**Background**

Members of a small flying club race quadcopters by live video, through goggles, around gates in parks and halls. They crash often. They want a three-inch racing quadcopter (four 3-inch propellers) that an amateur can build and mend at home from hobby-shop drives and electronics.

**Goals**

- Static thrust at full throttle of at least 2.5 times the flying weight. The structure carries 2.2 N of lift at each propeller.
- A race flight of 0.07 h, about four minutes, at an average of 100 W.
- A forward view for fast flight, tilted up by 15 to 25 degrees.
- All motors stop within 2 s of losing the radio link.
- The battery is changed in the field without tools, and pulling one plug cuts all power.
- After a crash, any broken structural piece can be replaced at home with hand tools and a soldering iron.

**Constraints**

- Ready to fly, it fits a carrying box of 220 × 220 mm, 220 mm high inside.
- Flying mass is at most 300 g, battery included.
- The supply is 11.1 V nominal, to suit the club's chargers.
- It takes the club's stock of flight controllers: 36 mm square, with four M3 holes on a 30.5 mm square and upright plugs that stand 16.5 mm above the board.
- Video goes to analogue 5.8 GHz goggles, and steering comes from a 2.4 GHz radio.
- It flies in dry weather, in full sun and in air up to 35 °C, and lands on grass or a hard floor.
- Five are built a year. It must be cheap to build and to mend. Processes and suppliers are open.

The designer's answer:

## What the limits ask of each rotor

At the 300 g limit, 2.5 times the weight is 7.4 N, or 1.84 N a rotor. The structure is sized for 2.2 N. A race takes 100 W / 11.1 V = 9 A; over 0.07 h that is 0.63 Ah. I choose a three-cell 0.85 Ah pack, which leaves a quarter in reserve.

## Where the rotors and the battery go

| Choice | Taken | Alternative | Why it loses |
|---|---|---|---|
| Motor spacing | 122 mm across, 95 mm fore and aft | 95 mm square | The discs would reach within 10 mm of the centre line, where the camera plate is 19.5 mm to a side |
| | | 122 mm square | The longest lever at an arm's root grows from 53 to 60 mm |
| Battery | under the body | on the lid | It needs landing legs, and takes the aerials' place |
| Arms | one piece with the body | four bolted arms | A 4 mm lap under the root uses up the 10 mm gap: 4 + 0.5 tape + 5.5 speed controller |
| Motor winding | 3100 rpm/V | 2300 rpm/V | 1.84 N needs about 25,300 rpm, or 11.0 V, and the winding takes at least 4.2 A × 0.4 ohm = 1.7 V more; a full pack gives under 12 V at that load |

Neighbouring discs clear each other by 95 − 75 = 20 mm. The camera plate clears the front discs by about 4 mm in plan.

## Thrust, torque and current

The propellers are 75 mm bullnose blades of 2.5 in pitch, driven directly. I estimate 2.1 N at 27,000 rpm and 6.4 A. The volts agree: 27,000 / 3100 + 6.4 × 0.4 ohm = 11.3 V, which is what a full pack gives, 12.6 V − 26 A × 0.05 ohm. The thrust is less sure. With two blades 14.5 mm wide it needs a mean lift coefficient of 0.86, which is high, so it goes on a test stand first.

| Item | Needed | Available |
|---|---|---|
| Motor torque, full throttle | 6.4 A × 3.1 mN m/A = 0.020 N m | 0.022 peak, 0.015 lasting |
| Motor torque, hover | 0.020 × 0.66 N / 2.1 N = 0.006 N m | 0.015 lasting |
| Speed controller | 6.4 A | 12 A |
| Battery plug (XT30) | 26 A peak, 9 A average | 30 A peak, 15 A lasting |

Full throttle is therefore for seconds only. Each bought motor runs on two 2 × 5 × 2 mm ball bearings, and a clip under the lower one takes the lift. The clockwise rotors have left-hand nuts, so drag tightens all four.

## A frame that bends along its layers

The arms are 19 × 4 mm. At the root, 2.2 N × 53 mm / 50.7 mm³ = 2.3 MPa. The body is weakest beside its central window, where 30 mm of width remains: 4.4 N × 47.5 mm / 80 mm³ = 2.6 MPa. Both leave out the notch effect at the corners. At 40 MPa an arm gives way at about 38 N on the motor, some 14 times the craft's weight.

Each motor has four M2 screws. They engage 1.7 mm of thread (6 − 4 − 0.3 washer). At 0.05 N m each pulls about 125 N, so the plastic may creep, and nylon patches hold the threads.

## Three storeys on stock spacers

**Below the frame.** Six 10 mm standoffs carry the lower plate. The front speed controllers lie side by side, 22.1 mm wide in the 22.5 mm between the nose standoffs. The rear pair sits under the arm roots between ribs. The power board hangs on 4.5 mm bosses, and its tall capacitors, which aren't drawn, stand up in the frame's window.

**Under the battery.** The pack hangs lowest, and bare it would take every knock on its cells. A stiff 2 mm tray covers its underside and turns up 20 mm at the front and 14 mm at the rear, where it ends below the leads. It leaves 1 mm of play at each end of the pack, and the strap holds both.

**Above the frame.** The flight controller sits 5 mm up on bosses, with room for leads beneath. Its plugs end 23.1 mm above the frame. Columns of 30 mm put the receiver's underside at 28.1 mm, which leaves 5 mm for wires to turn. Columns of 25 mm would leave nothing at the plugs' inner edge, which the receiver overhangs.

**At the nose.** The video transmitter is taped to the frame. A separate bridge holds its antenna socket, so that knocks and spanner torque pass to the frame. The camera bracket straddles the transmitter and tilts the camera up by 20 degrees.

**Aerials.** Each leans 30 degrees outward. At 45 degrees its tip would stand 100 mm out, beyond the discs at 98.5 mm, and would strike a gate's post first.

## Making five a year at home

No mould pays at this number. A cut carbon plate would be stiffer, but the tie bridges, standoff seats, ribs and plug collar would be extra pieces. Printing makes them with the frame. ASA stands sun and stays stiff to about 90 °C.

| Piece | Material | Process | What it asks of the shape |
|---|---|---|---|
| Frame | ASA | printed, top face on the bed | raised features on the underside only |
| Lower plate, stack plate | ASA | printed flat | bosses and ribs on one side |
| Lid | ASA | printed flat, sockets drilled | sockets only 30 degrees off upright |
| Camera bracket | ASA | printed on its back | upper bosses taper into the cheeks |
| Camera plate | ASA | printed front down | ribs at the back only |
| Antenna mount | ASA | printed on its side, drilled | one profile, so layers run round the bridge |
| Battery tray | ASA | printed on its side | one profile, so layers run round its corners |
| Power board | FR4 | two-layer board, hand soldered | leads in plated holes |
| Aerial tubes | PA6 | sawn from tube | square ends |
| Battery pad, tape pieces | foam | laser cut | flat outlines |

Motors, propellers, electronics, battery, strap, spacers, screws and ties are bought.

## Keeping wires out of the propellers

Motor leads dive through a slot in the arm and run beneath it, tied to a bridge. A second tie on each front sleeve is too big for the slot, so the leads can't be drawn up against the motor's bell.

The power board feeds each speed controller through two 20 AWG leads, makes 5 V and filters the video supply; the parts for both aren't in the model yet. All six plugs on the flight controller share one pin order, so a swapped plug does no electrical harm. The battery leads loop behind the tail and are tied down under it.

## Assembly and service

1. Screw on the motors, then the nose standoffs, transmitter with its antenna mount, and camera bracket.
2. Solder the leads, tape on the speed controllers, screw on the power board and tie the motor leads.
3. Build the stack on its plate, set it over the battery plug and screw it through the frame into the standoffs.
4. Push on the plugs, then add the lower plate, battery pad, camera, lid with receiver, and antenna.
5. Strap on the battery in its tray, test motor directions and the radio stop, pull the plug again, and only then fit the propellers.

To change a pack, the pilot pulls the plug first, so that no propeller can start, and then opens a releasable tie and the strap, which frees the tray too. The new pack goes into the tray and is plugged in last.

## Does it meet the brief?

| Target | Verdict |
|---|---|
| Thrust 2.5 × weight | Missed on a part-used pack: I estimate 8.4 N / 2.65 N = 3.2 with a full pack, 2.9 at 300 g, but at 11.1 V only 24,600 rpm and 7.0 N, so 2.6 and 2.4, and less as it empties. Mass must fall or propeller and winding change, unless the club counts only a full pack, which I have yet to ask; to be tested |
| 2.2 N lift on the structure | Met in bending: 2.6 MPa at most, or 8 MPa with a notch factor of 3, against 40 MPa; creep under the motor screws is to be tested, and if they loosen, the arms need metal bushes |
| 0.07 h at 100 W | Met on paper with 0.63 of 0.85 Ah; the average draw is to be tested |
| View 15 to 25 degrees up | Met: 20 |
| Radio stop within 2 s | Set to 1 s; to be tested on each craft |
| Battery change without tools, one plug | Met: tie and strap open by hand, and the XT30 carries all current |
| Home repair | Met with printed spares at hand, but a new frame means unsoldering twelve motor leads and the video supply's two |
| 220 × 220 × 220 mm | Met: 197 × 170 mm over the discs, 198 mm to the aerial tips |
| 300 g | To be weighed with the battery tray on: my budget was 240 g, and the pieces add up to about 270 g, 7 g of it the tray, without the leads and the power board's parts, for which 30 g is left and whose mass I have still to add up |
| 11.1 V, flight controller, radio bands | Met: three cells; 36 mm board, 30.5 mm holes, 5 mm free above the plugs; 5.8 and 2.4 GHz |
| Sun and 35 °C air | ASA suits; heat at the motor seats is to be worked out against its 90 °C and tested |
| Landings and crash strength | Not met until drop tests have confirmed the battery tray's 2 mm |
| Low cost | Not costed; parts and printing have to be priced before release |

These weak spots remain open:

- One broken arm scraps the whole frame. If the club finds that too dear to mend, the arms must bolt on, with longer standoffs.
- The battery in its tray is the landing gear and takes the knocks. The craft stands on a 20 mm strap and can rock a few degrees. A crushed cell can catch fire, and the tray leaves the pack's sides and the top 8 mm of its rear end bare. Its 2 mm is a first choice, which drop tests have to confirm or correct before any craft goes to a pilot.
- The pack has no fuse, since a blown one would drop the craft. But a short draws up to 12.6 V / 0.05 ohm = 250 A and can start a fire. Either a fuse must be found that carries 26 A and clears such a short, or the club must say whether it will fly without one.
- The aerials stand 60 degrees apart, where 90 would cover the sky better. If range tests show gaps, they need shorter tubes at 45 degrees.

design.py (build123d, millimetres) builds the pieces and their assembly, and ends with product, the parts list, where each made piece names the folder of its shop programs. Its other words: bodies: what moves as one, the first standing still; joins: how the copies of a body hold; joints: a tree, each at 0 in the pose drawn; cables: drawn only; order: each copy with the way it comes from, and how far; show: about six seconds of the product at work; in_place: wound, tied or threaded where it sits; yearly: how many are made in a year; spec: the ratings, loads, sizes and flows of such a product; drives: what moves each axis; balances: it walks, flies, swims or balances. Part 1 of 2:

FILE: design.py
"""Three-inch FPV racing quadcopter on a printed frame. The nose points to -y; +x is the pilot's left."""

import math

from build123d import *


UP = (Align.CENTER, Align.CENTER, Align.MIN)
DOWN = (Align.CENTER, Align.CENTER, Align.MAX)
FLIP = Rot(180, 0, 0)
SIDES = (-1, 1)
LEAD_IN, PLAY = 0.3, 0.3  # play a side where a bought part lies in a printed one

# Frame. Heights are measured from its top face, the deck.
FRAME_T = 4
BODY_W, BODY_FRONT, BODY_REAR, BODY_R = 50, -40.5, 45.5, 6
MOTOR_X, MOTOR_Y = 61, 47.5
ARM_W, ARM_ROOT_R = 19, 1
FRONT_ARMS_MEET = -7.5  # on the centre line; the rear arms meet at the centre
CLIP_RELIEF_D = 5.5
LEAD_SLOT_L, LEAD_SLOT_W = 6.4, 4.8
LEAD_SLOT_AT = {1: 14, -1: 10}  # inboard of a rear and of a front motor's axis
TIE_AT = 29
LUG_L, LUG_W, TUNNEL_L, TUNNEL_H = 7, 7, 3.6, 1.4
LUG_H = {1: 2.8, -1: 5.6}  # under a rear and a front arm
TIE_W, TIE_T, TIE_HEAD = 2.5, 1, 4.4
TIE_HEAD_H, TIE_TAIL = {1: 3.6, -1: 5.4}, {1: 0.3, -1: 3}  # the front heads hang low, on a stub of tail
WINDOW_W, WINDOW_FRONT, WINDOW_REAR, WINDOW_R = 20, -4, 35.5, 3
WIRE_HOLE_X, WIRE_HOLE_Y, WIRE_HOLE_L, WIRE_HOLE_W = -14, -13.6, 7, 4
M2_CLEAR, M3_CLEAR, M3_SINK, ST22_CLEAR, ST22_PILOT, ST29_PILOT = 2.4, 3.4, 6.8, 2.7, 1.7, 2.3
POST_X, POST_YS = 14, (-37, -7.8, 37.5)
POSTS = [(side * POST_X, y) for y in POST_YS for side in SIDES]
MIDDLE_POSTS, END_POSTS = POSTS[2:4], POSTS[:2] + POSTS[4:]
POST_L = 10  # nylon screws take 4 and 5.4 of its nylon thread
POST_SEAT_W, POST_SEAT_L, POST_SEAT_H, POST_SEAT_GAP = 9, 5.2, 1.7, 4.4  # cheeks that place a standoff and keep it from turning
FIT = 0.15  # play a side at a seat or pilot

# Lower plate, battery and strap
LOWER_W, LOWER_T, LOWER_R = 36, 2.6, 4
EAR_R = 5  # round the countersinks
LOWER_FRONT, LOWER_REAR = -40.5, 43
LOWER_TOP = -FRAME_T - POST_L
TAB_X, TAB_W, TAB_BAR, TAB_SLOT, TAB_R = -11, 10, 6.4, 1.6, 1.5  # the battery's leads are tied down under this tab
TAB_Y = LOWER_REAR + TAB_SLOT + TAB_BAR / 2
PAD_W, PAD_L, PAD_T, PAD_R, PAD_NOTCH = 34, 54, 3.2, 3, 8
PAD_SQUEEZE = 0.8  # the strap draws the pack into the pad, which grips it
PACK_W, PACK_L, PACK_H, PACK_R, PACK_Y, WRAP_T = 34, 60, 22, 3, -1, 0.5
CELLS, CELL_L, PACK_END_L = 3, 53, 4
TRAY_T, TRAY_PLAY, TRAY_FRONT_H, TRAY_REAR_H = 2, 1, 20, 14  # the rear wall ends below the battery's leads
PACK_Z = LOWER_TOP - LOWER_T - PAD_T + PAD_SQUEEZE - PACK_H
STRAP_W, STRAP_T, STRAP_Y, STRAP_LAP = 20, 1.5, 5.5, 3.5
STRAP_RIB_W, STRAP_RIB_L, STRAP_RIB_H = 26, 2, 1.6  # the strap lies between it and the middle standoffs
DECK_Z = STRAP_T + TRAY_T - PACK_Z
DECK = Pos(0, 0, DECK_Z)

# Stack: standard 30.5 x 30.5 mm M3 pattern
STACK_PITCH, STACK_Y = 30.5, 13.5
STACK_HOLES = [(a * STACK_PITCH / 2, b * STACK_PITCH / 2) for b in SIDES for a in SIDES]
PLATE_W, PLATE_FRONT, PLATE_REAR, PLATE_T, PLATE_R = 40, -11, 42, 2, 5
BOSS_D, BOSS_H, PLATE_WINDOW_REAR = 6, 3, 33
FC_SIZE, FC_T, FC_R, FC_HOLE = 36, 1.6, 2.75, 3.2
FC_Z = PLATE_T + BOSS_H
PROCESSOR, PROCESSOR_AT, GYRO, GYRO_AT = (7, 7, 1.4), (2.5, 1.5), (4, 4, 0.9), (5.5, -10.5)
BUZZER_D, BUZZER_H, BUZZER_AT, USB, USB_Y = 9, 5.5, (-2, 12.5), (5, 7.5, 2.5), 2.5
COLUMN_L, HEX_AF, STUD_L = 30, 5.5, 6
LID_Z = FC_Z + FC_T + COLUMN_L
LID_W, LID_L, LID_T, LID_R = 36, 47, 2.5, 3
BAR_W, BAR_L, BAR_H = 21, 4.6, 3.5
SOCKET_D, SOCKET_X, SOCKET_Y, SOCKET_L, SOCKET_DEPTH, AERIAL_ANGLE = 6.4, 6.6, 20.3, 10.8, 8, 30
SOCKET_BORE, COAX_HOLE = 3.1, 2  # the tube is glued in
TUBE_D, TUBE_WALL, TUBE_L, BARE_L = 3, 0.6, 96, 31
TUBE_SLEEVE_D, TUBE_SLEEVE_L, SLEEVE_NOSE_L = 3.6, 38, 2

# Headers and servo plugs, 2.54 mm pitch
PITCH, PIN, PIN_OUT, PIN_TAIL, PIN_HOLE = 2.54, 0.64, 6, 3, 1
HEADER_X, HEADER_STEP, HEADERS = -13.4, 3.6, 6
HEADER_YS = [(k - (HEADERS - 1) / 2) * HEADER_STEP for k in range(HEADERS)]
PLUG_L, PIN_GRIP = 14, 0.04

# Receiver and video transmitter
TAPE_SIZE, TAPE_T, TAPE_R = 18, 0.5, 2
RX_W, RX_L, RX_H, RX_Y = 22, 30, 8, 15.5
RX_PINS, RX_HEADER_X, RX_PIN_Z, RX_LEDGE_L, RX_LEDGE_T, JUMPER_L = 7, 2, 2.4, 8, 1, 6.5
RX_Z = LID_Z - TAPE_T - RX_H
VTX_W, VTX_L, VTX_H, VTX_Y = 23, 22, 6, -22.5
VTX_PLUG_X, VTX_PLUG_Y, VTX_PLUG_H, VTX_PITCH, VTX_WAYS = -5, 7.5, 3.5, 1.25, 6
SMA_X, SMA_Y, SMA_D, SMA_PITCH, SMA_AF = 17, 3.5, 6.35, 0.706, 8  # SMA, 1/4-36
SMA_TOP, SMA_GRIP, SMA_NUT_L, SMA_FERRULE_L, SMA_RING_D, SMA_RING_T = 24, 4, 7, 2, 8.6, 1
SMA_BASE_W, SMA_SHOULDER, PANEL_NUT_T, PANEL_WASHER_D, PANEL_WASHER_T = 6, 6.5, 2, 9.5, 0.5
MOUNT_W, MOUNT_GAP, MOUNT_LEG, MOUNT_SHELF_T, MOUNT_HOLE, MOUNT_PILOT_L = 10, 6.6, 4.4, 3, 6.5, 6.5
MOUNT_CONE_D, MOUNT_CONE_H = 4.2, 0.6  # pilots under the legs
MOUNT_H = TAPE_T + SMA_SHOULDER + MOUNT_SHELF_T
MOUNT = Pos(SMA_X, VTX_Y + SMA_Y)
MOUNT_SCREWS = [Pos(0, side * (MOUNT_GAP + MOUNT_LEG) / 2) for side in SIDES]

# Video antenna: the coax is bent away from the stack at its sleeve
BOOT_LEAN, BOOT_L, STEM_LEAN, STEM_D, STEM_L, COAX_D = 12, 23, 5.5, 4, 66, 3.6
CAP_D, CAP_H, CAP_WALL, CAP_DIMPLE_D, CAP_DISH, CAP_NECK_D, CAP_NECK_L = 34, 13, 1, 11, 3, 6, 13
LOBES, LOBE_R, LOBE_WIRE = 4, 5.5, 0.8

# Camera
CAMERA_TILT, CAMERA_Y, CAMERA_Z = 20, -41, 27.4  # middle of the plate's back
FACE_W, FACE_END_H, FACE_H, FACE_T, FACE_END_R, FACE_PEAK_R = 39, 11, 19.5, 2.5, 1.5, 12
FACE_SCREW_X, LENS_D, LENS_HOLE = 15.75, 9.8, 10.4
CAM_W, CAM_H, CAM_DEPTH, CAM_RIB_T, CAM_RIB_H = 13, 14, 7.5, 1.4, 5
CHEEK_OUT, CHEEK_T, CHEEK_REAR, CHEEK_TOE, CHEEK_KNEE, CHEEK_TOP = 18.75, 3.4, -27, -34, 14, 30.5
CHEEK_BOSS_D, CHEEK_BOSS_L, FOOT_H, FOOT_Y, CROSS_T, CROSS_TOP = 6, 8, 11.5, -30.5, 2.4, 15
FOOT_PILOT_L, FOOT_CONE_D, FOOT_CONE_H, CROSS_Z = 10, 5.4, 0.8, 7
INLINE_AT, INLINE_ANGLE, INLINE_L, TAIL_L, TAIL_D, TAIL_TOE = (-3.8, -17.4, 26.5), -40, 9.6, 7, 2.5, 0.7

# Motor: 1306 outrunner, nine teeth and twelve magnets, four M2 on a 12 mm circle
MOTOR_BOLT_D, BASE_D, BASE_T, BASE_LUG_W, BASE_HUB_D = 12, 17, 2, 3.6, 8
SHAFT_D, SHAFT_FROM, SHAFT_TO = 2, -0.7, 17
BEARING_D, BEARING_W, BEARING_ZS, RACE_D = 5, 2, (0.6, 7.6), 3
STATOR_D, STATOR_H, STATOR_Z, STATOR_BORE, YOKE_D = 13, 6, 3.6, 6.2, 7.6
TEETH, TOOTH_W, SHOE_T, SLOT_GAP, COIL_OVER = 9, 1.2, 0.6, 1, 1
MAGNETS, MAGNET_BORE, MAGNET_H, MAGNET_ARC = 12, 13.5, 5.8, 26
BELL_D, RING_T, RING_Z, RING_H = 17.8, 0.8, 2.5, 7.7
BELL_RIM_H, BELL_CONE_Z, SEAT_D, SEAT_Z = 1.2, 13.4, 9.6, 14.5
VENTS, VENT_R, VENT_W, VENT_ARC = 4, 6.4, 2.6, 42
PROP_STUD_D, PROP_STUD_L, JOURNAL_D, JOURNAL_L = 5, 12.3, 4.96, 4.8  # M5 x 0.8 over a plain length that centres the hub
CLIP_D, CLIP_GROOVE_D, CLIP_T, SHIM_T = 4, 1.5, 0.4, 0.2  # DIN 6799 1.5
SLEEVE_FLAT, SLEEVE_W, SLEEVE_H, LEAD_DIVE = 4, 4.4, 2.2, 70
SLEEVE_DOWN, SLEEVE_TIE_AT = {1: 6.3, -1: 9.6}, 8.2  # from the corner: a rear and a front sleeve's end, and the tie on a front one
# With its washer an M2 x 6 takes 1.7 of the base's 2 mm of thread and stops 0.6 short of the winding.
# It is tightened to 0.05 N m, 125 N or 11 MPa on the arm, and locked by its patch.
WASHER_D, WASHER_T = 5, 0.3

# Propeller, bullnose, 3 inches across and 2.5 in pitch at three quarters of its radius.
# Blade rows: radius, width, height of the leading and the trailing edge, thickness
PROP_D, HUB_D, HUB_H, HUB_BORE, HUB_EDGE_R = 75, 11, 6.8, 5, 0.3
BLADE = [(3, 8, 5.9, 0.9, 2.8), (8, 14.2, 6.4, -0.2, 1.5), (38, 14.8, 6.1, 1.3, 0.9)]
BLADE_CAMBER, BLADE_TAIL = 0.6, 0.3  # the root swells into the hub in place of a fillet
NUT_AF, NUT_HEX_H, NUT_H, NUT_DOME_D, NUT_TIP_R = 9, 2.2, 13, 8.8, 2.6
NUT_CORNER, NUT_BREAK = 5.3, 0.4  # radius over the corners, and their chamfer
NUT_THREAD_L, NUT_DRILL_D, NUT_DRILL_L, NUT_MOUTH = 7.8, 4.2, 9.4, 0.2

# Speed controllers, each in a black sleeve and taped under the frame. The front pair lies side by side, flush with the nose
ESC_W, ESC_L, ESC_H, ESC_R, ESC_END_R, ESC_GAP = 11, 20, 5.5, 1.8, 0.9, 0.1
ESC_NOSE, ESC_AT = -40, 35.3  # the motor end of a front one, and of a rear one from its motor's axis
ESC_PITCH, ESC_JOINT_D, ESC_JOINT_L, ESC_JOINT_R, ESC_JOINT_Z, ESC_SIGNAL_Z = 2.9, 2.4, 1.5, 1, -2.4, -1.4  # the sleeve is shrunk over the leads' solder joints
ESC_RIB_L, ESC_RIB_T, ESC_RIB_H, STRIP_W, STRIP_L = 12, 1.2, 2, 7, 16
# Each front motor's leads, from inboard to outboard: x and height of the run under the controller, and how far the loop reaches past its joint
NOSE_LOOPS = {-1: [(-6.2, -11.4, 0.5), (-8.6, -11.6, 0.2), (-9, -13.4, 3)], 1: [(-3, -11, 0.6), (4.6, -12.8, 1.6), (5.8, -11.4, 0.5)]}

# Power board, screwed under the frame with its parts upward
BOARD_W, BOARD_FRONT, BOARD_SHOULDER, BOARD_T, BOARD_R, BOARD_CUTOUT_D = 46.6, -17, 1.8, 1.6, 2, 7.2
SPINE_W, SPINE_FROM, BOARD_TAIL = 20.6, 18.5, 44
BOARD_BOSS_D, BOARD_BOSS_H, BOARD_PILOT_L = 5.5, 4.5, 6.5
BOARD_SCREWS = [(-20.4, POST_YS[1]), (20.4, POST_YS[1]), (7, 41)]
BOARD_Z = -FRAME_T - BOARD_BOSS_H - BOARD_T
POWER_LEAD_L, POWER_HOLE_D = 6, 1.3  # from a speed controller to the plated holes for its supply leads
WIRE_HOLE_D, RISE_Y = 0.9, -2.2  # thin leads stand in their holes, and rise through the window
SUPPLY_HOLES, VIDEO_HOLES = [(k * 2.5, RISE_Y) for k in (-1, 0, 1)], [(-16.6, -12.6), (-16.6, -14.7)]

# Connectors: upright XT30 and JST XH
XT_X, XT_Y = -2.5, 40
XT_W, XT_H, XT_PINS, XT_MALE_L, XT_FEMALE_L, XT_NOSE_L, XT_CUP_L = 10.2, 5.2, 5, 10.7, 6, 5.5, 2
XT_TAIL_D, XT_TAIL_L, XT_HOLE, XT_COLLAR_T = 1.6, 3, 1.8, 1.6
XT_PLUS, XT_MINUS = ((XT_X + side * XT_PINS / 2, XT_Y) for side in SIDES)
XH_W, XH_L, XH_H, XH_PITCH, XH_AT, XH_ANGLE = 12.4, 7.8, 4.2, 2.5, (-64.6, 34.8, -12.6), 20
MAIN_WIRE, POWER_WIRE, BALANCE_WIRE, THIN_WIRE = 3.1, 1.8, 1.5, 1.1  # 16, 20, 22 and 26 AWG
BEND = 3.3  # a lead's bend radius, in diameters
MAIN_SLEEVE_D, RED_SLEEVE_L, BLACK_SLEEVE_L = 4.2, 80, 72

# Rotors: name, side, end, sense seen from above (1 is anticlockwise), blade angle at rest
ROTORS = [("rear right", -1, 1, -1, 38), ("front right", -1, -1, 1, 74), ("front left", 1, -1, -1, 3), ("rear left", 1, 1, 1, -55)]
OUTPUTS = [(-1, 1), (-1, -1), (1, 1), (1, -1)]  # side and end of the firmware's motors 1 to 4: rear right, front right, rear left, front left


def arm_place(side, end):
    """On the deck at a motor's axis, with x pointing inboard along the arm."""
    root_y = FRONT_ARMS_MEET if end < 0 else 0
    return Pos(side * MOTOR_X, end * MOTOR_Y) * Rot(0, 0, math.degrees(math.atan2(root_y - end * MOTOR_Y, -side * MOTOR_X)))


def esc_place(side, end):
    """On a speed controller's taped face, at its motor end, with x pointing to its supply end."""
    place = Pos(side * (ESC_W + ESC_GAP) / 2, ESC_NOSE) * Rot(0, 0, 90) if end < 0 else arm_place(side, end) * Pos(ESC_AT, 0)
    return place * Pos(0, 0, -FRAME_T - TAPE_T)


def power_pads(side, end, beyond=POWER_LEAD_L):
    """Where a speed controller's plus and minus leads enter the power board. All four units lie the same face up, with plus on their own +y side"""
    return [tuple((esc_place(side, end) * Pos(ESC_L + beyond, way * ESC_PITCH)).position)[:2] for way in (1, -1)]


def socket_place(side):
    """Where a socket's axis leaves the lid's top, with z along the aerial."""
    return Pos(side * SOCKET_X, SOCKET_Y, LID_T) * Rot(0, side * AERIAL_ANGLE, 0)


ARMS = [arm_place(side, end) for _, side, end, _, _ in ROTORS]
ESCS = [esc_place(side, end) for _, side, end, _, _ in ROTORS]
REAR, FRONT = slice(0, 4, 3), slice(1, 3)  # of the lists that follow the rotors
MOTOR_HOLES = [arm * Rot(0, 0, 45 + 90 * k) * Pos(MOTOR_BOLT_D / 2, 0, -FRAME_T) * FLIP for arm in ARMS for k in range(4)]
CAMERA = Pos(0, CAMERA_Y, CAMERA_Z) * Rot(90 - CAMERA_TILT, 0, 0)  # z along the line of sight


# Printed pieces

def make_frame():
    with BuildPart() as frame:
        with BuildSketch() as outline:
            with Locations((0, (BODY_FRONT + BODY_REAR) / 2)):
                RectangleRounded(BODY_W, BODY_REAR - BODY_FRONT, BODY_R)
            with Locations(*ARMS):
                Circle(ARM_W / 2)
                Rectangle(MOTOR_X, ARM_W, align=(Align.MIN, Align.CENTER))
            fillet([v for v in outline.vertices() if abs(abs(v.X) - BODY_W / 2) < 0.01 and BODY_FRONT / 2 < v.Y < BODY_REAR - 2 * BODY_R], ARM_ROOT_R)
        extrude(amount=-FRAME_T)
        for arm, (_, _, end, _, _) in zip(ARMS, ROTORS):
            with Locations(arm * Pos(TIE_AT, 0, -FRAME_T)):  # bridges for the cable ties
                Box(LUG_L, LUG_W, LUG_H[end], align=DOWN)
                Box(TUNNEL_L, LUG_W, TUNNEL_H, align=DOWN, mode=Mode.SUBTRACT)
        with Locations(*[esc * Pos(ESC_L / 2, 0, TAPE_T) for esc in ESCS[REAR]]):  # ribs that place the rear speed controllers
            with GridLocations(0, ESC_W + 2 * PLAY + ESC_RIB_T, 1, 2):
                Box(ESC_RIB_L, ESC_RIB_T, ESC_RIB_H, align=DOWN)
        with Locations(*[(x, y, -FRAME_T) for x, y in POSTS]):
            Box(POST_SEAT_W, POST_SEAT_L, POST_SEAT_H, align=DOWN)
            Box(POST_SEAT_GAP, POST_SEAT_L, POST_SEAT_H, align=DOWN, mode=Mode.SUBTRACT)
        with Locations((0, POST_YS[0], -FRAME_T)):  # the front speed controllers fill the room between the nose's standoffs
            Box(2 * POST_X, POST_SEAT_L, POST_SEAT_H, align=DOWN, mode=Mode.SUBTRACT)
        with Locations((XT_X, XT_Y, -FRAME_T)):  # a collar guides the battery plug and backs the board when the plug is pulled
            Box(XT_W + 2 * (PLAY + XT_COLLAR_T), XT_H + 2 * (PLAY + XT_COLLAR_T), BOARD_BOSS_H, align=DOWN)
        with Locations(*[(x, y, -FRAME_T) for x, y in BOARD_SCREWS]):
            Cylinder(BOARD_BOSS_D / 2, BOARD_BOSS_H, align=DOWN)
            with Locations(Pos(0, 0, -BOARD_BOSS_H) * FLIP):
                CounterSinkHole(ST22_PILOT / 2, ST22_PILOT / 2 + LEAD_IN, BOARD_PILOT_L, 90)
        with BuildSketch(Plane.XY.offset(-FRAME_T)):
            with Locations(*POSTS):
                RegularPolygon(HEX_AF / 2 + FIT, 6, major_radius=False, rotation=30)
        extrude(amount=-POST_SEAT_H, mode=Mode.SUBTRACT)
        with BuildSketch(Plane.XY.offset(-FRAME_T - POST_SEAT_H)):
            with Locations(*POSTS):
                RegularPolygon(HEX_AF / 2 + FIT + LEAD_IN, 6, major_radius=False, rotation=30)
        extrude(amount=LEAD_IN, taper=45, mode=Mode.SUBTRACT)
        with BuildSketch(Plane.XY.offset(-FRAME_T - BOARD_BOSS_H)):
            with Locations((XT_X, XT_Y)):
                Rectangle(XT_W + 2 * (PLAY + LEAD_IN), XT_H + 2 * (PLAY + LEAD_IN))
        extrude(amount=LEAD_IN, taper=45, mode=Mode.SUBTRACT)
        with BuildSketch():
            with Locations(*ARMS):
                Circle(CLIP_RELIEF_D / 2)
            with Locations(*[arm * Pos(LEAD_SLOT_AT[end], 0) for arm, (_, _, end, _, _) in zip(ARMS, ROTORS)]):
                RectangleRounded(LEAD_SLOT_L, LEAD_SLOT_W, 1.5)
            with Locations((0, (WINDOW_FRONT + WINDOW_REAR) / 2)):
                RectangleRounded(WINDOW_W, WINDOW_REAR - WINDOW_FRONT, WINDOW_R)
            with Locations((WIRE_HOLE_X, WIRE_HOLE_Y)):
                RectangleRounded(WIRE_HOLE_L, WIRE_HOLE_W, 1)
            with Locations((XT_X, XT_Y)):
                Rectangle(XT_W + 2 * PLAY, XT_H + 2 * PLAY)
        extrude(amount=-FRAME_T - BOARD_BOSS_H, mode=Mode.SUBTRACT)
        with Locations(*MOTOR_HOLES):
            CounterSinkHole(M2_CLEAR / 2, M2_CLEAR / 2 + LEAD_IN, counter_sink_angle=90)
        with Locations(*POSTS):
            CounterSinkHole(M3_CLEAR / 2, M3_CLEAR / 2 + LEAD_IN, counter_sink_angle=90)
        with Locations(*[(side * FACE_SCREW_X, FOOT_Y) for side in SIDES]):  # seats for the pilots of bracket and mount
            CounterSinkHole(M3_CLEAR / 2, FOOT_CONE_D / 2 + FIT, counter_sink_angle=90)
        with Locations(*[MOUNT * screw for screw in MOUNT_SCREWS]):
            CounterSinkHole(ST22_CLEAR / 2, MOUNT_CONE_D / 2 + FIT, counter_sink_angle=90)
    return frame.part


def make_lower_plate():
    with BuildPart() as plate:
        with BuildSketch():
            with Locations((0, (LOWER_FRONT + LOWER_REAR) / 2)):
                RectangleRounded(LOWER_W, LOWER_REAR - LOWER_FRONT, LOWER_R)
            with Locations(*MIDDLE_POSTS):
                Circle(EAR_R)
            with Locations((TAB_X, LOWER_REAR)):
                RectangleRounded(TAB_W, 2 * (TAB_SLOT + TAB_BAR), TAB_R)
                Rectangle(TUNNEL_L, TAB_SLOT, align=(Align.CENTER, Align.MIN), mode=Mode.SUBTRACT)
        extrude(amount=LOWER_T)
        with Locations((0, STRAP_Y + (STRAP_W + STRAP_RIB_L) / 2 + PLAY, LOWER_T)):
            Box(STRAP_RIB_W, STRAP_RIB_L, STRAP_RIB_H, align=UP)
        with Locations(*[Pos(x, y) * FLIP for x, y in END_POSTS]):
            CounterSinkHole(M3_CLEAR / 2, M3_CLEAR / 2 + LEAD_IN, counter_sink_angle=90)
        with Locations(*[Pos(x, y) * FLIP for x, y in MIDDLE_POSTS]):
            CounterSinkHole(M3_CLEAR / 2, M3_SINK / 2, counter_sink_angle=90)  # sunk where the battery lies
    return plate.part


def make_stack_plate():
    with BuildPart() as plate:
        with BuildSketch():
            with Locations((0, (PLATE_FRONT + PLATE_REAR) / 2)):
                RectangleRounded(PLATE_W, PLATE_REAR - PLATE_FRONT, PLATE_R)
            with Locations((0, (WINDOW_FRONT + PLATE_WINDOW_REAR) / 2)):
                RectangleRounded(WINDOW_W, PLATE_WINDOW_REAR - WINDOW_FRONT, WINDOW_R, mode=Mode.SUBTRACT)
            with Locations((XT_X, XT_Y)):  # the notch goes over the battery plug
                Rectangle(XT_W + 2 * (PLAY + LEAD_IN), XT_H + 2 * (PLAY + LEAD_IN), mode=Mode.SUBTRACT)
        extrude(amount=PLATE_T)
        with Locations(*[(x, y, PLATE_T) for x, y in POSTS[2:]]):
            CounterSinkHole(M3_CLEAR / 2, M3_CLEAR / 2 + LEAD_IN, counter_sink_angle=90)
        with Locations(*[(x, STACK_Y + y, 0) for x, y in STACK_HOLES]):
            Cylinder(BOSS_D / 2, FC_Z, align=UP)
            with Locations(FLIP):
                CounterSinkHole(M3_CLEAR / 2, M3_SINK / 2, counter_sink_angle=90)  # ISO 10642 M3
    return plate.part


def make_lid():
    with BuildPart() as lid:
        with Locations(*[socket_place(side) for side in SIDES]):
            with Locations((0, 0, -LID_T)):
                Cylinder(SOCKET_D / 2, SOCKET_L + LID_T, align=UP)
        split(bisect_by=Plane.XY.offset(LID_T / 2))
        with BuildSketch():
            RectangleRounded(LID_W, LID_L, LID_R)
        extrude(amount=LID_T)
        with Locations(*[Pos(x, y) * FLIP for x, y in STACK_HOLES]):
            CounterSinkHole(M3_CLEAR / 2, M3_CLEAR / 2 + 2 * LEAD_IN, LID_T, 90)
        with Locations((0, SOCKET_Y, LID_T)):
            Box(BAR_W, BAR_L, BAR_H, align=UP)
        with Locations(*[socket_place(side) * Pos(0, 0, SOCKET_L) for side in SIDES]):
            Cylinder(SOCKET_BORE / 2, SOCKET_DEPTH, align=DOWN, mode=Mode.SUBTRACT)
            Cylinder(COAX_HOLE / 2, 2 * SOCKET_L, align=DOWN, mode=Mode.SUBTRACT)
            Cone(SOCKET_BORE / 2, SOCKET_BORE / 2 + LEAD_IN, LEAD_IN, align=DOWN, mode=Mode.SUBTRACT)
    return lid.part


def make_camera_bracket():
    top, chin = ((CAMERA * Pos(0, way * FACE_END_H / 2, 0)).position for way in (1, -1))
    with BuildPart() as bracket:
        with BuildSketch(Plane.YZ.offset(CHEEK_OUT)) as cheek:
            Polygon((CHEEK_REAR, 0), (CHEEK_REAR, CHEEK_TOP), (top.Y, top.Z), (chin.Y, chin.Z), (CHEEK_TOE, CHEEK_KNEE), (CHEEK_TOE, 0), align=None)
        extrude(amount=CHEEK_T, dir=(-1, 0, 0))
        with Locations((FACE_SCREW_X, FOOT_Y, 0)):
            Box(CHEEK_BOSS_D, CHEEK_REAR - CHEEK_TOE, FOOT_H, align=UP)
            Cone(FOOT_CONE_D / 2 - FOOT_CONE_H, FOOT_CONE_D / 2, FOOT_CONE_H, align=DOWN)
            Cylinder(ST29_PILOT / 2, 2 * FOOT_PILOT_L, mode=Mode.SUBTRACT)
        with Locations(CAMERA * Pos(FACE_SCREW_X, 0, 0)):
            Cylinder(CHEEK_BOSS_D / 2 - 0.1, CHEEK_BOSS_L, align=DOWN)
            with Locations((0, 0, -CHEEK_BOSS_L)):
                Cone(0.5, CHEEK_BOSS_D / 2 - 0.1, 4, align=DOWN)
            Cylinder(ST29_PILOT / 2, CHEEK_BOSS_L, align=DOWN, mode=Mode.SUBTRACT)
        mirror(about=Plane.YZ)
        with Locations((0, CHEEK_REAR - CROSS_T / 2, CROSS_Z)):  # the cross bar passes over the transmitter
            Box(2 * (CHEEK_OUT - CHEEK_T), CROSS_T, CROSS_TOP - CROSS_Z, align=UP)
    return bracket.part


def make_camera_plate():
    with BuildPart() as plate:
        with BuildSketch() as lozenge:
            x, y = FACE_W / 2, FACE_END_H / 2
            Polygon((x, -y), (x, y), (0, FACE_H / 2), (-x, y), (-x, -y), (0, -FACE_H / 2), align=None)
            fillet(lozenge.vertices().group_by(Axis.X)[1], FACE_PEAK_R)
            fillet([v for v in lozenge.vertices() if abs(v.X) > x - 0.01], FACE_END_R)
            Circle(LENS_HOLE / 2, mode=Mode.SUBTRACT)
            with GridLocations(2 * FACE_SCREW_X, 0, 2, 1):
                Circle(M3_CLEAR / 2, mode=Mode.SUBTRACT)
        extrude(amount=FACE_T)
        Cone(LENS_HOLE / 2 + LEAD_IN, LENS_HOLE / 2, LEAD_IN, align=UP, mode=Mode.SUBTRACT)
        with GridLocations(CAM_W + 2 * PLAY + CAM_RIB_T, 0, 2, 1):  # ribs that keep the camera level
            Box(CAM_RIB_T, CAM_H, CAM_RIB_H, align=DOWN)
    return plate.part


def make_antenna_mount():
    """A bridge over the SMA socket's base: it takes the antenna's knocks and the spanner's torque off the transmitter"""
    with BuildPart() as mount:
        with BuildSketch(Plane.YZ) as bridge:
            Rectangle(MOUNT_GAP + 2 * MOUNT_LEG, MOUNT_H, align=(Align.CENTER, Align.MIN))
            fillet(bridge.vertices().group_by(Axis.Y)[-1], 1.5)
            Rectangle(MOUNT_GAP, MOUNT_H - MOUNT_SHELF_T, align=(Align.CENTER, Align.MIN), mode=Mode.SUBTRACT)
        extrude(amount=MOUNT_W / 2, both=True)
        with Locations((0, 0, MOUNT_H)):
            Hole(MOUNT_HOLE / 2)
        with Locations(*MOUNT_SCREWS):
            Cone(MOUNT_CONE_D / 2 - MOUNT_CONE_H, MOUNT_CONE_D / 2, MOUNT_CONE_H, align=DOWN)
            Cylinder(ST22_PILOT / 2, 2 * MOUNT_PILOT_L, mode=Mode.SUBTRACT)
    return mount.part


def make_battery_tray():
    """It shields the pack's underside and ends, inside the strap; the origin is under the middle of the pack."""
    y = PACK_L / 2 + TRAY_PLAY
    with BuildPart() as tray:
        with BuildSketch(Plane.YZ) as profile:
            Polygon((-y - TRAY_T, -TRAY_T), (y + TRAY_T, -TRAY_T), (y + TRAY_T, TRAY_REAR_H), (y, TRAY_REAR_H), (y, 0), (-y, 0), (-y, TRAY_FRONT_H), (-y - TRAY_T, TRAY_FRONT_H), align=None)
            fillet(profile.vertices().group_by(Axis.Y)[1], TRAY_PLAY)
            fillet(profile.vertices().group_by(Axis.Y)[0], TRAY_PLAY + TRAY_T)
        extrude(amount=PACK_W / 2, both=True)
    return tray.part


# Propellers and nuts

def blade_section(row, sense, shares=(1, 0.8, 0.55, 0.3, 0.12, 0.03)):
    """An aerofoil: from the thin trailing edge over the upper face, round the nose and back beneath."""
    x, width, lead, trail, thick = row
    points = []
    for u, lift in [*((u, 1) for u in shares), (0, 0), *((u, -1) for u in reversed(shares))]:
        mean = lead + (trail - lead) * u + 4 * BLADE_CAMBER * u * (1 - u)
        points.append((x, sense * width * (0.5 - u), mean + lift * (2.6 * thick * math.sqrt(u) * (1 - u) + BLADE_TAIL * u) / 2))
    return Face(Wire([Edge.make_spline(points, parameters=list(range(len(points)))), Edge.make_line(points[-1], points[0])]))


def propeller(sense):
    with BuildPart() as prop:
        blade = loft([blade_section(row, sense) for row in BLADE], ruled=True)
        add(blade.rotate(Axis.Z, 180))
        Cylinder(PROP_D / 2, 4 * HUB_H, rotation=(0, 0, 90), mode=Mode.INTERSECT)
        Cylinder(HUB_D / 2, HUB_H, rotation=(0, 0, 90), align=UP)
        fillet(prop.faces().filter_by(Plane.XY).sort_by(Axis.Z)[-1].edges(), HUB_EDGE_R)
        with Locations(FLIP):
            CounterSinkHole(HUB_BORE / 2, HUB_BORE / 2 + LEAD_IN, counter_sink_angle=90)
    return prop.part


def make_propeller_clockwise():
    return propeller(-1)


def make_propeller_anticlockwise():
    return propeller(1)


def nut_dome():
    """The ogive as radius and height: its foot, where the flank meets the tip, and the flank's radius."""
    foot, centre = NUT_DOME_D / 2, NUT_H - NUT_TIP_R - NUT_HEX_H
    flank = (foot ** 2 + centre ** 2 - NUT_TIP_R ** 2) / (2 * (foot - NUT_TIP_R))
    share = flank / (flank - NUT_TIP_R)
    return (foot, NUT_HEX_H), (foot - flank + (flank - foot) * share, NUT_HEX_H + centre * share), flank


def make_prop_nut():
    foot, blend, flank = nut_dome()
    inner = NUT_CORNER - NUT_BREAK
    with BuildPart() as nut:
        with BuildSketch(Plane.XZ):
            with BuildLine():
                Polyline((0, NUT_H), (0, 0), (inner, 0), (NUT_CORNER, NUT_BREAK), (NUT_CORNER, NUT_HEX_H - NUT_BREAK), (inner, NUT_HEX_H), foot)
                RadiusArc(foot, blend, -flank)
                RadiusArc(blend, (0, NUT_H), -NUT_TIP_R)
            make_face()
        revolve(axis=Axis.Z)
        with BuildSketch():
            RegularPolygon(NUT_AF / 2, 6, major_radius=False)
        extrude(amount=NUT_H, mode=Mode.INTERSECT)
        Cylinder(PROP_STUD_D / 2, NUT_THREAD_L, align=UP, mode=Mode.SUBTRACT)
        Cone(PROP_STUD_D / 2 + NUT_MOUTH, PROP_STUD_D / 2, NUT_MOUTH, align=UP, mode=Mode.SUBTRACT)
        Cylinder(NUT_DRILL_D / 2, NUT_DRILL_L, align=UP, mode=Mode.SUBTRACT)
        with Locations((0, 0, NUT_DRILL_L)):
            Cone(NUT_DRILL_D / 2, 0, NUT_DRILL_D / 2 / math.tan(math.radians(70)), align=UP, mode=Mode.SUBTRACT)
    return nut.part


# Boards

def make_flight_controller():
    with BuildPart() as board:
        with BuildSketch():
            RectangleRounded(FC_SIZE, FC_SIZE, FC_R)
            with Locations(*STACK_HOLES):
                Circle(FC_HOLE / 2, mode=Mode.SUBTRACT)
            with Locations((HEADER_X, 0)):
                with GridLocations(PITCH, HEADER_STEP, 3, HEADERS):
                    Circle(PIN_HOLE / 2, mode=Mode.SUBTRACT)
        extrude(amount=FC_T)
    return board.part


def chip(size):
    with BuildPart() as part:
        Box(*size, align=UP)
        chamfer(part.edges().group_by(Axis.Z)[-1], 0.2)
    return part.part


def make_buzzer():
    with BuildPart() as buzzer:
        Cylinder(BUZZER_D / 2, BUZZER_H, align=UP)
        with Locations((0, 0, BUZZER_H)):
            Hole(1, 1)
    return buzzer.part


def make_usb_socket():
    """USB micro-B, with its mouth toward +x."""
    depth, width, height = USB
    with BuildPart() as socket:
        Box(depth, width, height, align=(Align.MAX, Align.CENTER, Align.MIN))
        fillet(socket.edges().filter_by(Axis.X), 0.6)
        with Locations((0, 0, height / 2)):
            Box(2 * (depth - 1), width - 0.6, height - 0.65, mode=Mode.SUBTRACT)
    return socket.part


def make_power_board():
    half = [(BOARD_W / 2, BOARD_FRONT), (BOARD_W / 2, BOARD_SHOULDER), (SPINE_W / 2, SPINE_FROM), (SPINE_W / 2, BOARD_TAIL)]
    with BuildPart() as board:
        with BuildSketch() as outline:
            Polygon(*half, *[(-x, y) for x, y in reversed(half)], align=None)
            fillet(outline.vertices(), BOARD_R)
            for places, d in ((MIDDLE_POSTS, BOARD_CUTOUT_D), (BOARD_SCREWS, M2_CLEAR), ((XT_PLUS, XT_MINUS), XT_HOLE), (SUPPLY_HOLES + VIDEO_HOLES, WIRE_HOLE_D),
                              *((power_pads(side, end), POWER_HOLE_D) for side, end in OUTPUTS)):
                with Locations(*places):
                    Circle(d / 2, mode=Mode.SUBTRACT)
        extrude(amount=BOARD_T)
    return board.part


def make_speed_controller():
    """The board and its parts are drawn as one with their sleeve"""
    with BuildPart() as esc:
        with BuildSketch(Plane.YZ):
            RectangleRounded(ESC_W, ESC_H, ESC_R, align=(Align.CENTER, Align.MAX))
        extrude(amount=ESC_L)
        fillet(esc.faces().filter_by(Plane.YZ).edges(), ESC_END_R)
        with Locations(*[Pos(0, k * ESC_PITCH, ESC_JOINT_Z) * Rot(0, -90, 0) for k in (-1, 0, 1)]):
            Cylinder(ESC_JOINT_D / 2, ESC_JOINT_L, align=UP)
        fillet(esc.edges().group_by(Axis.X)[0], ESC_JOINT_R)
    return esc.part


# Tubes and pads

def tube(outside, bore, length, z=0):
    with BuildPart() as part:
        with BuildSketch(Plane.XY.offset(z)):
            Circle(outside / 2)
            Circle(bore / 2, mode=Mode.SUBTRACT)
        extrude(amount=length)
    return part.part


def make_aerial_tube():
    return tube(TUBE_D, TUBE_D - 2 * TUBE_WALL, TUBE_L)


def make_tube_sleeve():
    """Shrunk over the tube's end and down on the coax, which it keeps from sliding back."""
    wall, tip = (TUBE_SLEEVE_D - TUBE_D) / 2, TUBE_SLEEVE_L + SLEEVE_NOSE_L
    with BuildPart() as sleeve:
        with BuildSketch(Plane.XZ):
            Polygon((TUBE_D / 2, 0), (TUBE_SLEEVE_D / 2, 0), (TUBE_SLEEVE_D / 2, TUBE_SLEEVE_L + wall), (THIN_WIRE / 2 + 2 * wall, tip), (THIN_WIRE / 2 + 0.05, tip),
                    (THIN_WIRE / 2 + 0.05, tip - 2 * wall), (TUBE_D / 2, TUBE_SLEEVE_L), align=None)
        revolve(axis=Axis.Z)
    return sleeve.part


def battery_pad_corners():
    """Anticlockwise, each with its radius. A notch in each side leaves the belly screw free."""
    x, y, root, screw = PAD_W / 2, PAD_L / 2, POST_X - PAD_NOTCH / 2, POST_YS[1] - PACK_Y
    front, rear = screw - PAD_NOTCH / 2, screw + PAD_NOTCH / 2
    left = [(x, -y, PAD_R), (x, front, 1), (root, front, PAD_R), (root, rear, PAD_R), (x, rear, 1), (x, y, PAD_R)]
    return left + [(-a, b, r) for a, b, r in reversed(left)]


def make_battery_pad():
    corners = battery_pad_corners()
    with BuildPart() as pad:
        with BuildSketch() as outline:
            Polygon(*[(x, y) for x, y, _ in corners], align=None)
            for x, y, radius in corners:
                fillet(outline.vertices().sort_by_distance((x, y, 0))[0], radius)
        extrude(amount=PAD_T)
    return pad.part


def tape(length, width):
    with BuildPart() as pad:
        with BuildSketch():
            RectangleRounded(length, width, TAPE_R)
        extrude(amount=TAPE_T)
    return pad.part


def make_tape_pad():
    return tape(TAPE_SIZE, TAPE_SIZE)


def make_tape_strip():
    return tape(STRIP_L, STRIP_W)


# The motor's parts, on its mounting face

def make_motor_base():
    top = BEARING_ZS[1] + BEARING_W
    with BuildPart() as base:
        with BuildSketch():
            Rectangle(BASE_D + 2, BASE_LUG_W, rotation=45)
            Rectangle(BASE_D + 2, BASE_LUG_W, rotation=-45)
            Circle(BASE_HUB_D / 2)
            Circle(BASE_D / 2, mode=Mode.INTERSECT)
            with PolarLocations(MOTOR_BOLT_D / 2, 4, 45):
                Circle(1, mode=Mode.SUBTRACT)
        extrude(amount=BASE_T)
        Cylinder(YOKE_D / 2 - 0.2, STATOR_Z, align=UP)
        Cylinder(STATOR_BORE / 2, top, align=UP)
        Hole(BEARING_D / 2 - 0.4)  # the shoulder that parts the bearings
        Cylinder(BEARING_D / 2, BEARING_ZS[0] + BEARING_W, align=UP, mode=Mode.SUBTRACT)
        with Locations((0, 0, top)):
            Cylinder(BEARING_D / 2, BEARING_W, align=DOWN, mode=Mode.SUBTRACT)
    return base.part


def make_stator_core():
    with BuildPart() as core:
        with BuildSketch(Plane.XY.offset(STATOR_Z)):
            Circle(STATOR_D / 2)
            Circle(STATOR_D / 2 - SHOE_T, mode=Mode.SUBTRACT)
            with PolarLocations(STATOR_D / 2, TEETH, 180 / TEETH):
                Rectangle(4 * SHOE_T, SLOT_GAP, mode=Mode.SUBTRACT)
            with PolarLocations(0, TEETH):
                Rectangle((STATOR_D - SHOE_T) / 2, TOOTH_W, align=(Align.MIN, Align.CENTER))
            Circle(YOKE_D / 2)
            Circle(STATOR_BORE / 2, mode=Mode.SUBTRACT)
        extrude(amount=STATOR_H)
    return core.part


def make_stator_winding():
    inner, outer = YOKE_D / 2 + 0.1, STATOR_D / 2 - SHOE_T - 0.35
    with BuildPart() as coil:
        for r in (inner, outer):
            with BuildSketch(Plane.YZ.offset(r)):
                with Locations((0, STATOR_Z + STATOR_H / 2)):
                    RectangleRounded(2 * r * math.tan(math.pi / TEETH) - 0.25, STATOR_H + 2 * COIL_OVER, COIL_OVER)
        loft()
        with Locations((0, 0, STATOR_Z)):
            Box(STATOR_D, TOOTH_W, STATOR_H, align=UP, mode=Mode.SUBTRACT)
    with BuildPart() as winding:
        with PolarLocations(0, TEETH):
            add(coil.part)
        with BuildSketch(Plane.XY.offset(STATOR_Z - COIL_OVER - 0.3)):  # the links from coil to coil
            Circle(outer - 0.4)
            Circle(inner + 0.4, mode=Mode.SUBTRACT)
        extrude(amount=0.6)
    return winding.part


def make_bearing_outer_ring():
    return tube(BEARING_D, RACE_D + 0.1, BEARING_W)  # balls, cage and shields are drawn as part of this ring


def make_bearing_inner_ring():
    return tube(RACE_D, SHAFT_D, BEARING_W)


def make_bell_top():
    rim, seam, hub = BELL_D / 2, RING_Z + RING_H, BEARING_ZS[1] + BEARING_W
    lip, spigot = rim - RING_T, STATOR_Z + MAGNET_H
    with BuildPart() as bell:
        with BuildSketch(Plane.XZ):
            Polygon((SHAFT_D / 2, hub), (RACE_D / 2 - 0.1, hub), (RACE_D / 2 - 0.1, hub + 0.4), (3, hub + 0.4), (3.4, BELL_CONE_Z - 1.2), (lip - 1.6, seam + BELL_RIM_H),
                    (lip - 0.7, seam + 0.4), (lip - 0.7, spigot), (lip, spigot), (lip, seam), (rim - 0.15, seam), (rim, seam + 0.15), (rim, seam + BELL_RIM_H - 0.3),
                    (rim - 0.5, seam + BELL_RIM_H + 0.2), (SEAT_D / 2, BELL_CONE_Z), (SEAT_D / 2, SEAT_Z), (JOURNAL_D / 2, SEAT_Z),
                    (JOURNAL_D / 2, SEAT_Z + JOURNAL_L), (PROP_STUD_D / 2, SEAT_Z + JOURNAL_L + 0.2),
                    (PROP_STUD_D / 2, SEAT_Z + PROP_STUD_L - 0.5), (PROP_STUD_D / 2 - 0.5, SEAT_Z + PROP_STUD_L), (0, SEAT_Z + PROP_STUD_L), (0, SHAFT_TO), (SHAFT_D / 2, SHAFT_TO), align=None)
        revolve(axis=Axis.Z)
        with BuildSketch(Plane.XY.offset(seam)):
            with PolarLocations(0, VENTS):
                SlotArc(Edge.make_circle(VENT_R, start_angle=45 - VENT_ARC / 2, end_angle=45 + VENT_ARC / 2), VENT_W)
        extrude(amount=SEAT_Z - seam, mode=Mode.SUBTRACT)
    return bell.part


def make_flux_ring():
    with BuildPart() as ring:
        add(tube(BELL_D, BELL_D - 2 * RING_T, RING_H, RING_Z))
        chamfer([e for e in ring.edges().filter_by(GeomType.CIRCLE) if e.radius > BELL_D / 2 - 0.1], 0.2)
    return ring.part


def make_magnet():
    with BuildPart() as magnet:
        with BuildSketch(Plane.XZ):
            with Locations((MAGNET_BORE / 2, STATOR_Z)):
                Rectangle((BELL_D - MAGNET_BORE) / 2 - RING_T, MAGNET_H, align=(Align.MIN, Align.MIN))
        revolve(axis=Axis.Z, revolution_arc=MAGNET_ARC)
    return magnet.part


def make_motor_shaft():
    with BuildPart() as shaft:
        with Locations((0, 0, SHAFT_FROM)):
            Cylinder(SHAFT_D / 2, SHAFT_TO - SHAFT_FROM, align=UP)
        chamfer(shaft.edges().filter_by(GeomType.CIRCLE), 0.2)
        add(tube(CLIP_D, CLIP_GROOVE_D, CLIP_T + 0.05, BEARING_ZS[0] - SHIM_T - CLIP_T), mode=Mode.SUBTRACT)
    return shaft.part


def make_shaft_shim():
    return tube(RACE_D, SHAFT_D + 0.05, SHIM_T, BEARING_ZS[0] - SHIM_T)


def make_shaft_clip():
    with BuildPart() as clip:
        with BuildSketch(Plane.XY.offset(BEARING_ZS[0] - SHIM_T - CLIP_T)):
            Circle(CLIP_D / 2)
            Circle(CLIP_GROOVE_D / 2, mode=Mode.SUBTRACT)
            Rectangle(CLIP_D, 0.85 * CLIP_GROOVE_D, align=(Align.MIN, Align.CENTER), mode=Mode.SUBTRACT)
        extrude(amount=CLIP_T)
    return clip.part


def make_lead_sleeve(end):
    """Bent down into the arm's slot; the origin is the corner of its two runs."""
    dive = math.radians(LEAD_DIVE)
    with BuildPart() as sleeve:
        with BuildLine():
            FilletPolyline((-SLEEVE_FLAT, 0, 0), (0, 0, 0), (SLEEVE_DOWN[end] * math.cos(dive), 0, -SLEEVE_DOWN[end] * math.sin(dive)), radius=BEND * THIN_WIRE)
        with BuildSketch(Plane.YZ.offset(-SLEEVE_FLAT)):
            SlotOverall(SLEEVE_W, SLEEVE_H)
            SlotOverall(3 * THIN_WIRE + 0.3, THIN_WIRE + 0.2, mode=Mode.SUBTRACT)
        sweep()
    return sleeve.part


# Radio and video units

def make_receiver():
    """At its front a pin header stands over a ledge of the board."""
    with BuildPart() as receiver:
        Box(RX_W, RX_L, RX_H, align=UP)
        fillet(receiver.edges().filter_by(Axis.Y), 0.6)
        with Locations((RX_HEADER_X, -RX_L / 2, 0)):
            Box(RX_PINS * PITCH, RX_LEDGE_L, RX_LEDGE_T, align=(Align.CENTER, Align.MAX, Align.MIN))
            Box(RX_PINS * PITCH, PITCH, RX_PIN_Z + PITCH / 2, align=(Align.CENTER, Align.MAX, Align.MIN))
    return receiver.part


def make_receiver_pin():
    with BuildPart() as pin:
        Box(PIN, PIN, PIN_OUT, align=UP)
        chamfer(pin.edges().group_by(Axis.Z)[-1], 0.15)
    return pin.part


def make_jumper():
    """It bridges two pins, which sets the receiver to send all channels on one wire."""
    with BuildPart() as jumper:
        Box(2 * PITCH, PITCH, JUMPER_L, align=UP)
        chamfer(jumper.edges().filter_by(Axis.Z), 0.3)
        with GridLocations(PITCH, 0, 2, 1):
            Box(PIN, PIN - PIN_GRIP, JUMPER_L, align=UP, mode=Mode.SUBTRACT)
    return jumper.part


def make_video_transmitter():
    with BuildPart() as vtx:
        Box(VTX_W, VTX_L, VTX_H, align=UP)
        fillet(vtx.edges().filter_by(Axis.Y), 1.5)
        with Locations((VTX_PLUG_X, VTX_PLUG_Y, VTX_H)):  # harness socket and its plug as one
            Box((VTX_WAYS + 1.5) * VTX_PITCH, 3.4, VTX_PLUG_H, align=UP)
    return vtx.part


def make_sma_socket():
    with BuildPart() as socket:
        with Locations((VTX_W / 2, SMA_Y, SMA_SHOULDER)):
            Box(SMA_X - VTX_W / 2 + MOUNT_W / 2, SMA_BASE_W, SMA_BASE_W, align=(Align.MIN, Align.CENTER, Align.MAX))
        with Locations((SMA_X, SMA_Y, SMA_SHOULDER)):
            Cylinder(SMA_D / 2, SMA_TOP - SMA_SHOULDER, align=UP)
        chamfer(socket.edges().group_by(Axis.Z)[-1], LEAD_IN)
    return socket.part


def make_panel_washer():
    return tube(PANEL_WASHER_D, MOUNT_HOLE, PANEL_WASHER_T)


def make_panel_nut():
    with BuildPart() as nut:
        with BuildSketch():
            RegularPolygon(SMA_AF / 2, 6, major_radius=False)
            Circle(SMA_D / 2, mode=Mode.SUBTRACT)
        extrude(amount=PANEL_NUT_T)
    return nut.part


def make_antenna_plug():
    with BuildPart() as plug:
        Cylinder(0.59 * SMA_AF, SMA_NUT_L, align=UP)
        chamfer(plug.edges().filter_by(GeomType.CIRCLE), 0.7)
        with BuildSketch():
            RegularPolygon(SMA_AF / 2, 6, major_radius=False, rotation=10)
        extrude(amount=SMA_NUT_L, mode=Mode.INTERSECT)
        Cylinder(SMA_AF / 2 - 0.4, SMA_NUT_L + SMA_FERRULE_L, align=UP)
        with Locations((0, 0, SMA_NUT_L + SMA_FERRULE_L / 2)):
            Cylinder(SMA_RING_D / 2, SMA_RING_T)
        fillet([e for e in plug.edges(Select.LAST).filter_by(GeomType.CIRCLE) if e.radius > SMA_RING_D / 2 - 0.01], 0.3)
        Cylinder(SMA_D / 2, SMA_GRIP, align=UP, mode=Mode.SUBTRACT)
    return plug.part

BOOT = Pos(0, 0, SMA_NUT_L + SMA_FERRULE_L) * Rot(0, BOOT_LEAN, 0)
STEM = BOOT * Pos(0, 0, BOOT_L) * Rot(0, STEM_LEAN - BOOT_LEAN, 0)
CAP = STEM * Pos(0, 0, STEM_L)


def make_antenna_boot():
    with BuildPart() as boot:
        with BuildSketch(Plane(BOOT * Plane.XZ.location)):
            Polygon((0, -1), (3.1, -1), (3.1, 10.5), (2.6, 11.5), (2.9, 12.8), (2.9, 13.8), (2.5, 15), (2.5, BOOT_L + 1), (0, BOOT_L + 1), align=None)
        revolve(axis=Axis(BOOT.position, Plane(BOOT).z_dir))
        split(bisect_by=Plane.XY.offset(SMA_NUT_L + SMA_FERRULE_L))
        split(bisect_by=Plane(STEM), keep=Keep.BOTTOM)
    return boot.part


def make_antenna_stem():
    with BuildPart() as stem:
        Cylinder(STEM_D / 2, STEM_L, align=UP)
    return stem.part


def make_antenna_cap():
    rim, dimple, mouth, floor = CAP_D / 2, CAP_DIMPLE_D / 2, CAP_H - 1.8, CAP_H - 4.5
    with BuildPart() as cap:
        with BuildSketch(Plane.XZ):
            with BuildLine():
                Spline((rim - 0.2, 0), (rim, 2), (rim - 1.2, 6.6), (rim - 4.2, CAP_H - 1.6), (rim - 7.5, CAP_H), (dimple, mouth))
                Polyline((dimple, mouth), (dimple - 0.4, floor), (0, floor), (0, floor - CAP_WALL), (dimple + 0.5, floor - CAP_WALL), (dimple + CAP_WALL, mouth - 0.6))
                Spline((dimple + CAP_WALL, mouth - 0.6), (rim - 7.5, CAP_H - CAP_WALL), (rim - 4.9, CAP_H - 2.3), (rim - 2.1, 6.2), (rim - CAP_WALL, 2), (rim - 0.2 - CAP_WALL, 0))
                Line((rim - 0.2 - CAP_WALL, 0), (rim - 0.2, 0))
            make_face()
        revolve(axis=Axis.Z)
    return cap.part


def make_antenna_cap_base():
    rim, neck = CAP_D / 2 - 0.5, CAP_NECK_D / 2
    with BuildPart() as base:
        with BuildSketch(Plane.XZ):
            with BuildLine():
                RadiusArc((rim, 0), (rim - CAP_DISH, -CAP_DISH), CAP_DISH + 0.5)
                Polyline((rim - CAP_DISH, -CAP_DISH), (neck + 1, -CAP_DISH - 1), (neck, -CAP_DISH - 2.5), (neck, -CAP_NECK_L), (STEM_D / 2, -CAP_NECK_L),
                         (STEM_D / 2, -CAP_DISH), (rim - CAP_DISH, CAP_WALL - CAP_DISH), (rim - 1.2, 0), (rim, 0))
            make_face()
        revolve(axis=Axis.Z)
    return base.part


def make_antenna_lobes():
    with BuildPart() as lobes:
        Cylinder(COAX_D / 2, LOBE_R - 1, align=UP)
        with PolarLocations(LOBE_R + COAX_D / 2 - 0.4, LOBES):
            with Locations(Location((0, 0, LOBE_R - 2), (45, 0, 0))):
                Torus(LOBE_R, LOBE_WIRE / 2, rotation=(0, 0, 90))
    return lobes.part


def make_camera_body():
    with BuildPart() as camera:
        Box(CAM_W, CAM_H, CAM_DEPTH, align=DOWN)
        fillet(camera.edges().filter_by(Axis.Z), 1)
        Cylinder(LENS_D / 2, FACE_T + 0.4, align=UP)
        chamfer(camera.edges().group_by(Axis.Z)[-1], 0.3)
        with Locations((0, 0, FACE_T + 0.4)):
            Cylinder(LENS_D / 2 - 0.9, 0.6, align=DOWN, mode=Mode.SUBTRACT)
            Cone(LENS_D / 4, LENS_D / 2 - 1.3, 1.6, align=DOWN, mode=Mode.SUBTRACT)
    return camera.part


def make_camera_lens():
    with BuildPart() as lens:
        with BuildSketch(Plane.XZ):
            with BuildLine():
                RadiusArc((LENS_D / 4 - 0.1, FACE_T - 1.2), (0, FACE_T - 0.3), -3.5)
                Polyline((0, FACE_T - 0.3), (0, FACE_T - 1.2), (LENS_D / 4 - 0.1, FACE_T - 1.2))
            make_face()
        revolve(axis=Axis.Z)
    return lens.part


# Battery

def make_battery_wrap():
    with BuildPart() as wrap:
        Box(PACK_W, PACK_L, PACK_H, align=UP)
        fillet(wrap.edges().filter_by(Axis.Y) + wrap.faces().sort_by(Axis.Y)[0].edges(), PACK_R)
        with BuildSketch(Plane.XZ.offset(-PACK_L / 2)):
            with Locations((0, PACK_H / 2)):
                RectangleRounded(PACK_W - 2 * WRAP_T, PACK_H - 2 * WRAP_T, PACK_R - WRAP_T)
        extrude(amount=CELL_L + PACK_END_L, mode=Mode.SUBTRACT)
    return wrap.part


def make_battery_cells():
    thick = (PACK_H - 2 * WRAP_T) / CELLS
    with BuildPart() as cells:
        with BuildSketch(Plane.XZ.offset(PACK_END_L - PACK_L / 2)):
            with Locations((0, PACK_H / 2)):
                with GridLocations(0, thick, 1, CELLS):
                    RectangleRounded(PACK_W - 2 * WRAP_T, thick, PACK_R)
        extrude(amount=CELL_L)
    return cells.part


def make_battery_end():
    """The taped block over the cells' tabs, from which the leads leave."""
    with BuildPart() as end:
        with BuildSketch(Plane.XZ.offset(-PACK_L / 2)):
            with Locations((0, PACK_H / 2)):
                RectangleRounded(PACK_W - 2 * WRAP_T, PACK_H - 2 * WRAP_T, PACK_R - WRAP_T)
        extrude(amount=PACK_END_L)
    return end.part


def make_battery_strap():
    x, top, edge = LOWER_W / 2, LOWER_TOP, LOWER_TOP - LOWER_T
    low, grip = PACK_Z - TRAY_T, PACK_Z + PACK_H / 2  # under the tray, and up the pack's sides
    with BuildPart() as strap:
        with BuildSketch(Plane.XZ) as band:
            with BuildSketch(mode=Mode.PRIVATE) as inside:
                Polygon((-PACK_W / 2, low), (PACK_W / 2, low), (PACK_W / 2, grip), (x, edge), (x, top), (-x, top), (-x, edge), (-PACK_W / 2, grip), align=None)
            offset(inside.sketch, STRAP_T)
            with Locations((-x - STRAP_LAP / 2, (edge + PACK_Z) / 2)):  # the hooked end lies over the looped one, drawn as one closed band
                RectangleRounded(STRAP_LAP + 1.5, edge - PACK_Z - 2, STRAP_T)
            add(inside.sketch, mode=Mode.SUBTRACT)
        extrude(amount=STRAP_W / 2, both=True)
    return strap.part


# Connectors

def xt30_outline(less=0):
    with BuildSketch() as outline:
        Rectangle(XT_W - less, XT_H - less)
        fillet(outline.vertices().group_by(Axis.X)[-1], (XT_H - less) / 2 - 0.3)  # the round side, at the minus pole, keys it
    return outline.sketch


def make_xt30_plug():
    """It stands on the board, with its tails through it."""
    with BuildPart() as plug:
        extrude(xt30_outline(), XT_MALE_L)
        extrude(xt30_outline(1.4).moved(Pos(0, 0, XT_MALE_L)), -XT_NOSE_L, mode=Mode.SUBTRACT)
        with GridLocations(XT_PINS, 0, 2, 1):
            Cylinder(1, XT_MALE_L - 0.5, align=UP)
            Cylinder(XT_TAIL_D / 2, XT_TAIL_L, align=DOWN)
    return plug.part


def make_xt30_socket():
    with BuildPart() as socket:
        extrude(xt30_outline(), XT_FEMALE_L)
        extrude(xt30_outline(1.5), 0.1 - XT_NOSE_L)
        with GridLocations(XT_PINS, 0, 2, 1):
            Cylinder(1, XT_NOSE_L, align=DOWN, mode=Mode.SUBTRACT)
            Cylinder(MAIN_WIRE / 2 + 0.08, XT_FEMALE_L + XT_CUP_L, align=UP)  # the cups, filled with solder
    return socket.part


def main_sleeve(corners, length):
    """Shrunk over the socket's solder cup and along the loop of a battery lead."""
    with BuildPart() as sleeve:
        with BuildLine(mode=Mode.PRIVATE) as lead:
            FilletPolyline(*corners, radius=BEND * MAIN_WIRE)
        with BuildSketch(Plane(corners[0])):
            Circle(MAIN_SLEEVE_D / 2)
            Circle(MAIN_WIRE / 2 + 0.1, mode=Mode.SUBTRACT)
        sweep(path=lead.wire().trim(0, length / lead.wire().length))
    return sleeve.part


def make_red_lead_sleeve():
    return main_sleeve(RED_LEAD, RED_SLEEVE_L)


def make_black_lead_sleeve():
    return main_sleeve(BLACK_LEAD, BLACK_SLEEVE_L)


def make_balance_plug():
    with BuildPart() as plug:
        Box(XH_L, XH_W, XH_H)
        with Locations((XH_L / 2 - 0.4, 0, 0)):
            Box(0.8, XH_W + 1.2, XH_H)
        with GridLocations(0, XH_PITCH, 1, CELLS + 1):
            with Locations((XH_L / 2, 0, 0)):
                Box(XH_L, 1.8, 2.4, mode=Mode.SUBTRACT)
            with Locations((-1.2, 0, XH_H / 2)):
                Box(2, 1, 1.2, mode=Mode.SUBTRACT)  # windows for the contacts' lances
            with Locations((-XH_L / 2, 0, 0)):
                Box(3, 0.9, 0.9, mode=Mode.SUBTRACT)
    return plug.part


def make_pin_header_pins():
    with BuildPart() as pins:
        with Locations((0, 0, -PIN_TAIL)):
            with GridLocations(0, PITCH, 1, 3):
                Box(PIN, PIN, PIN_TAIL + PITCH + PIN_OUT, align=UP)
    return pins.part
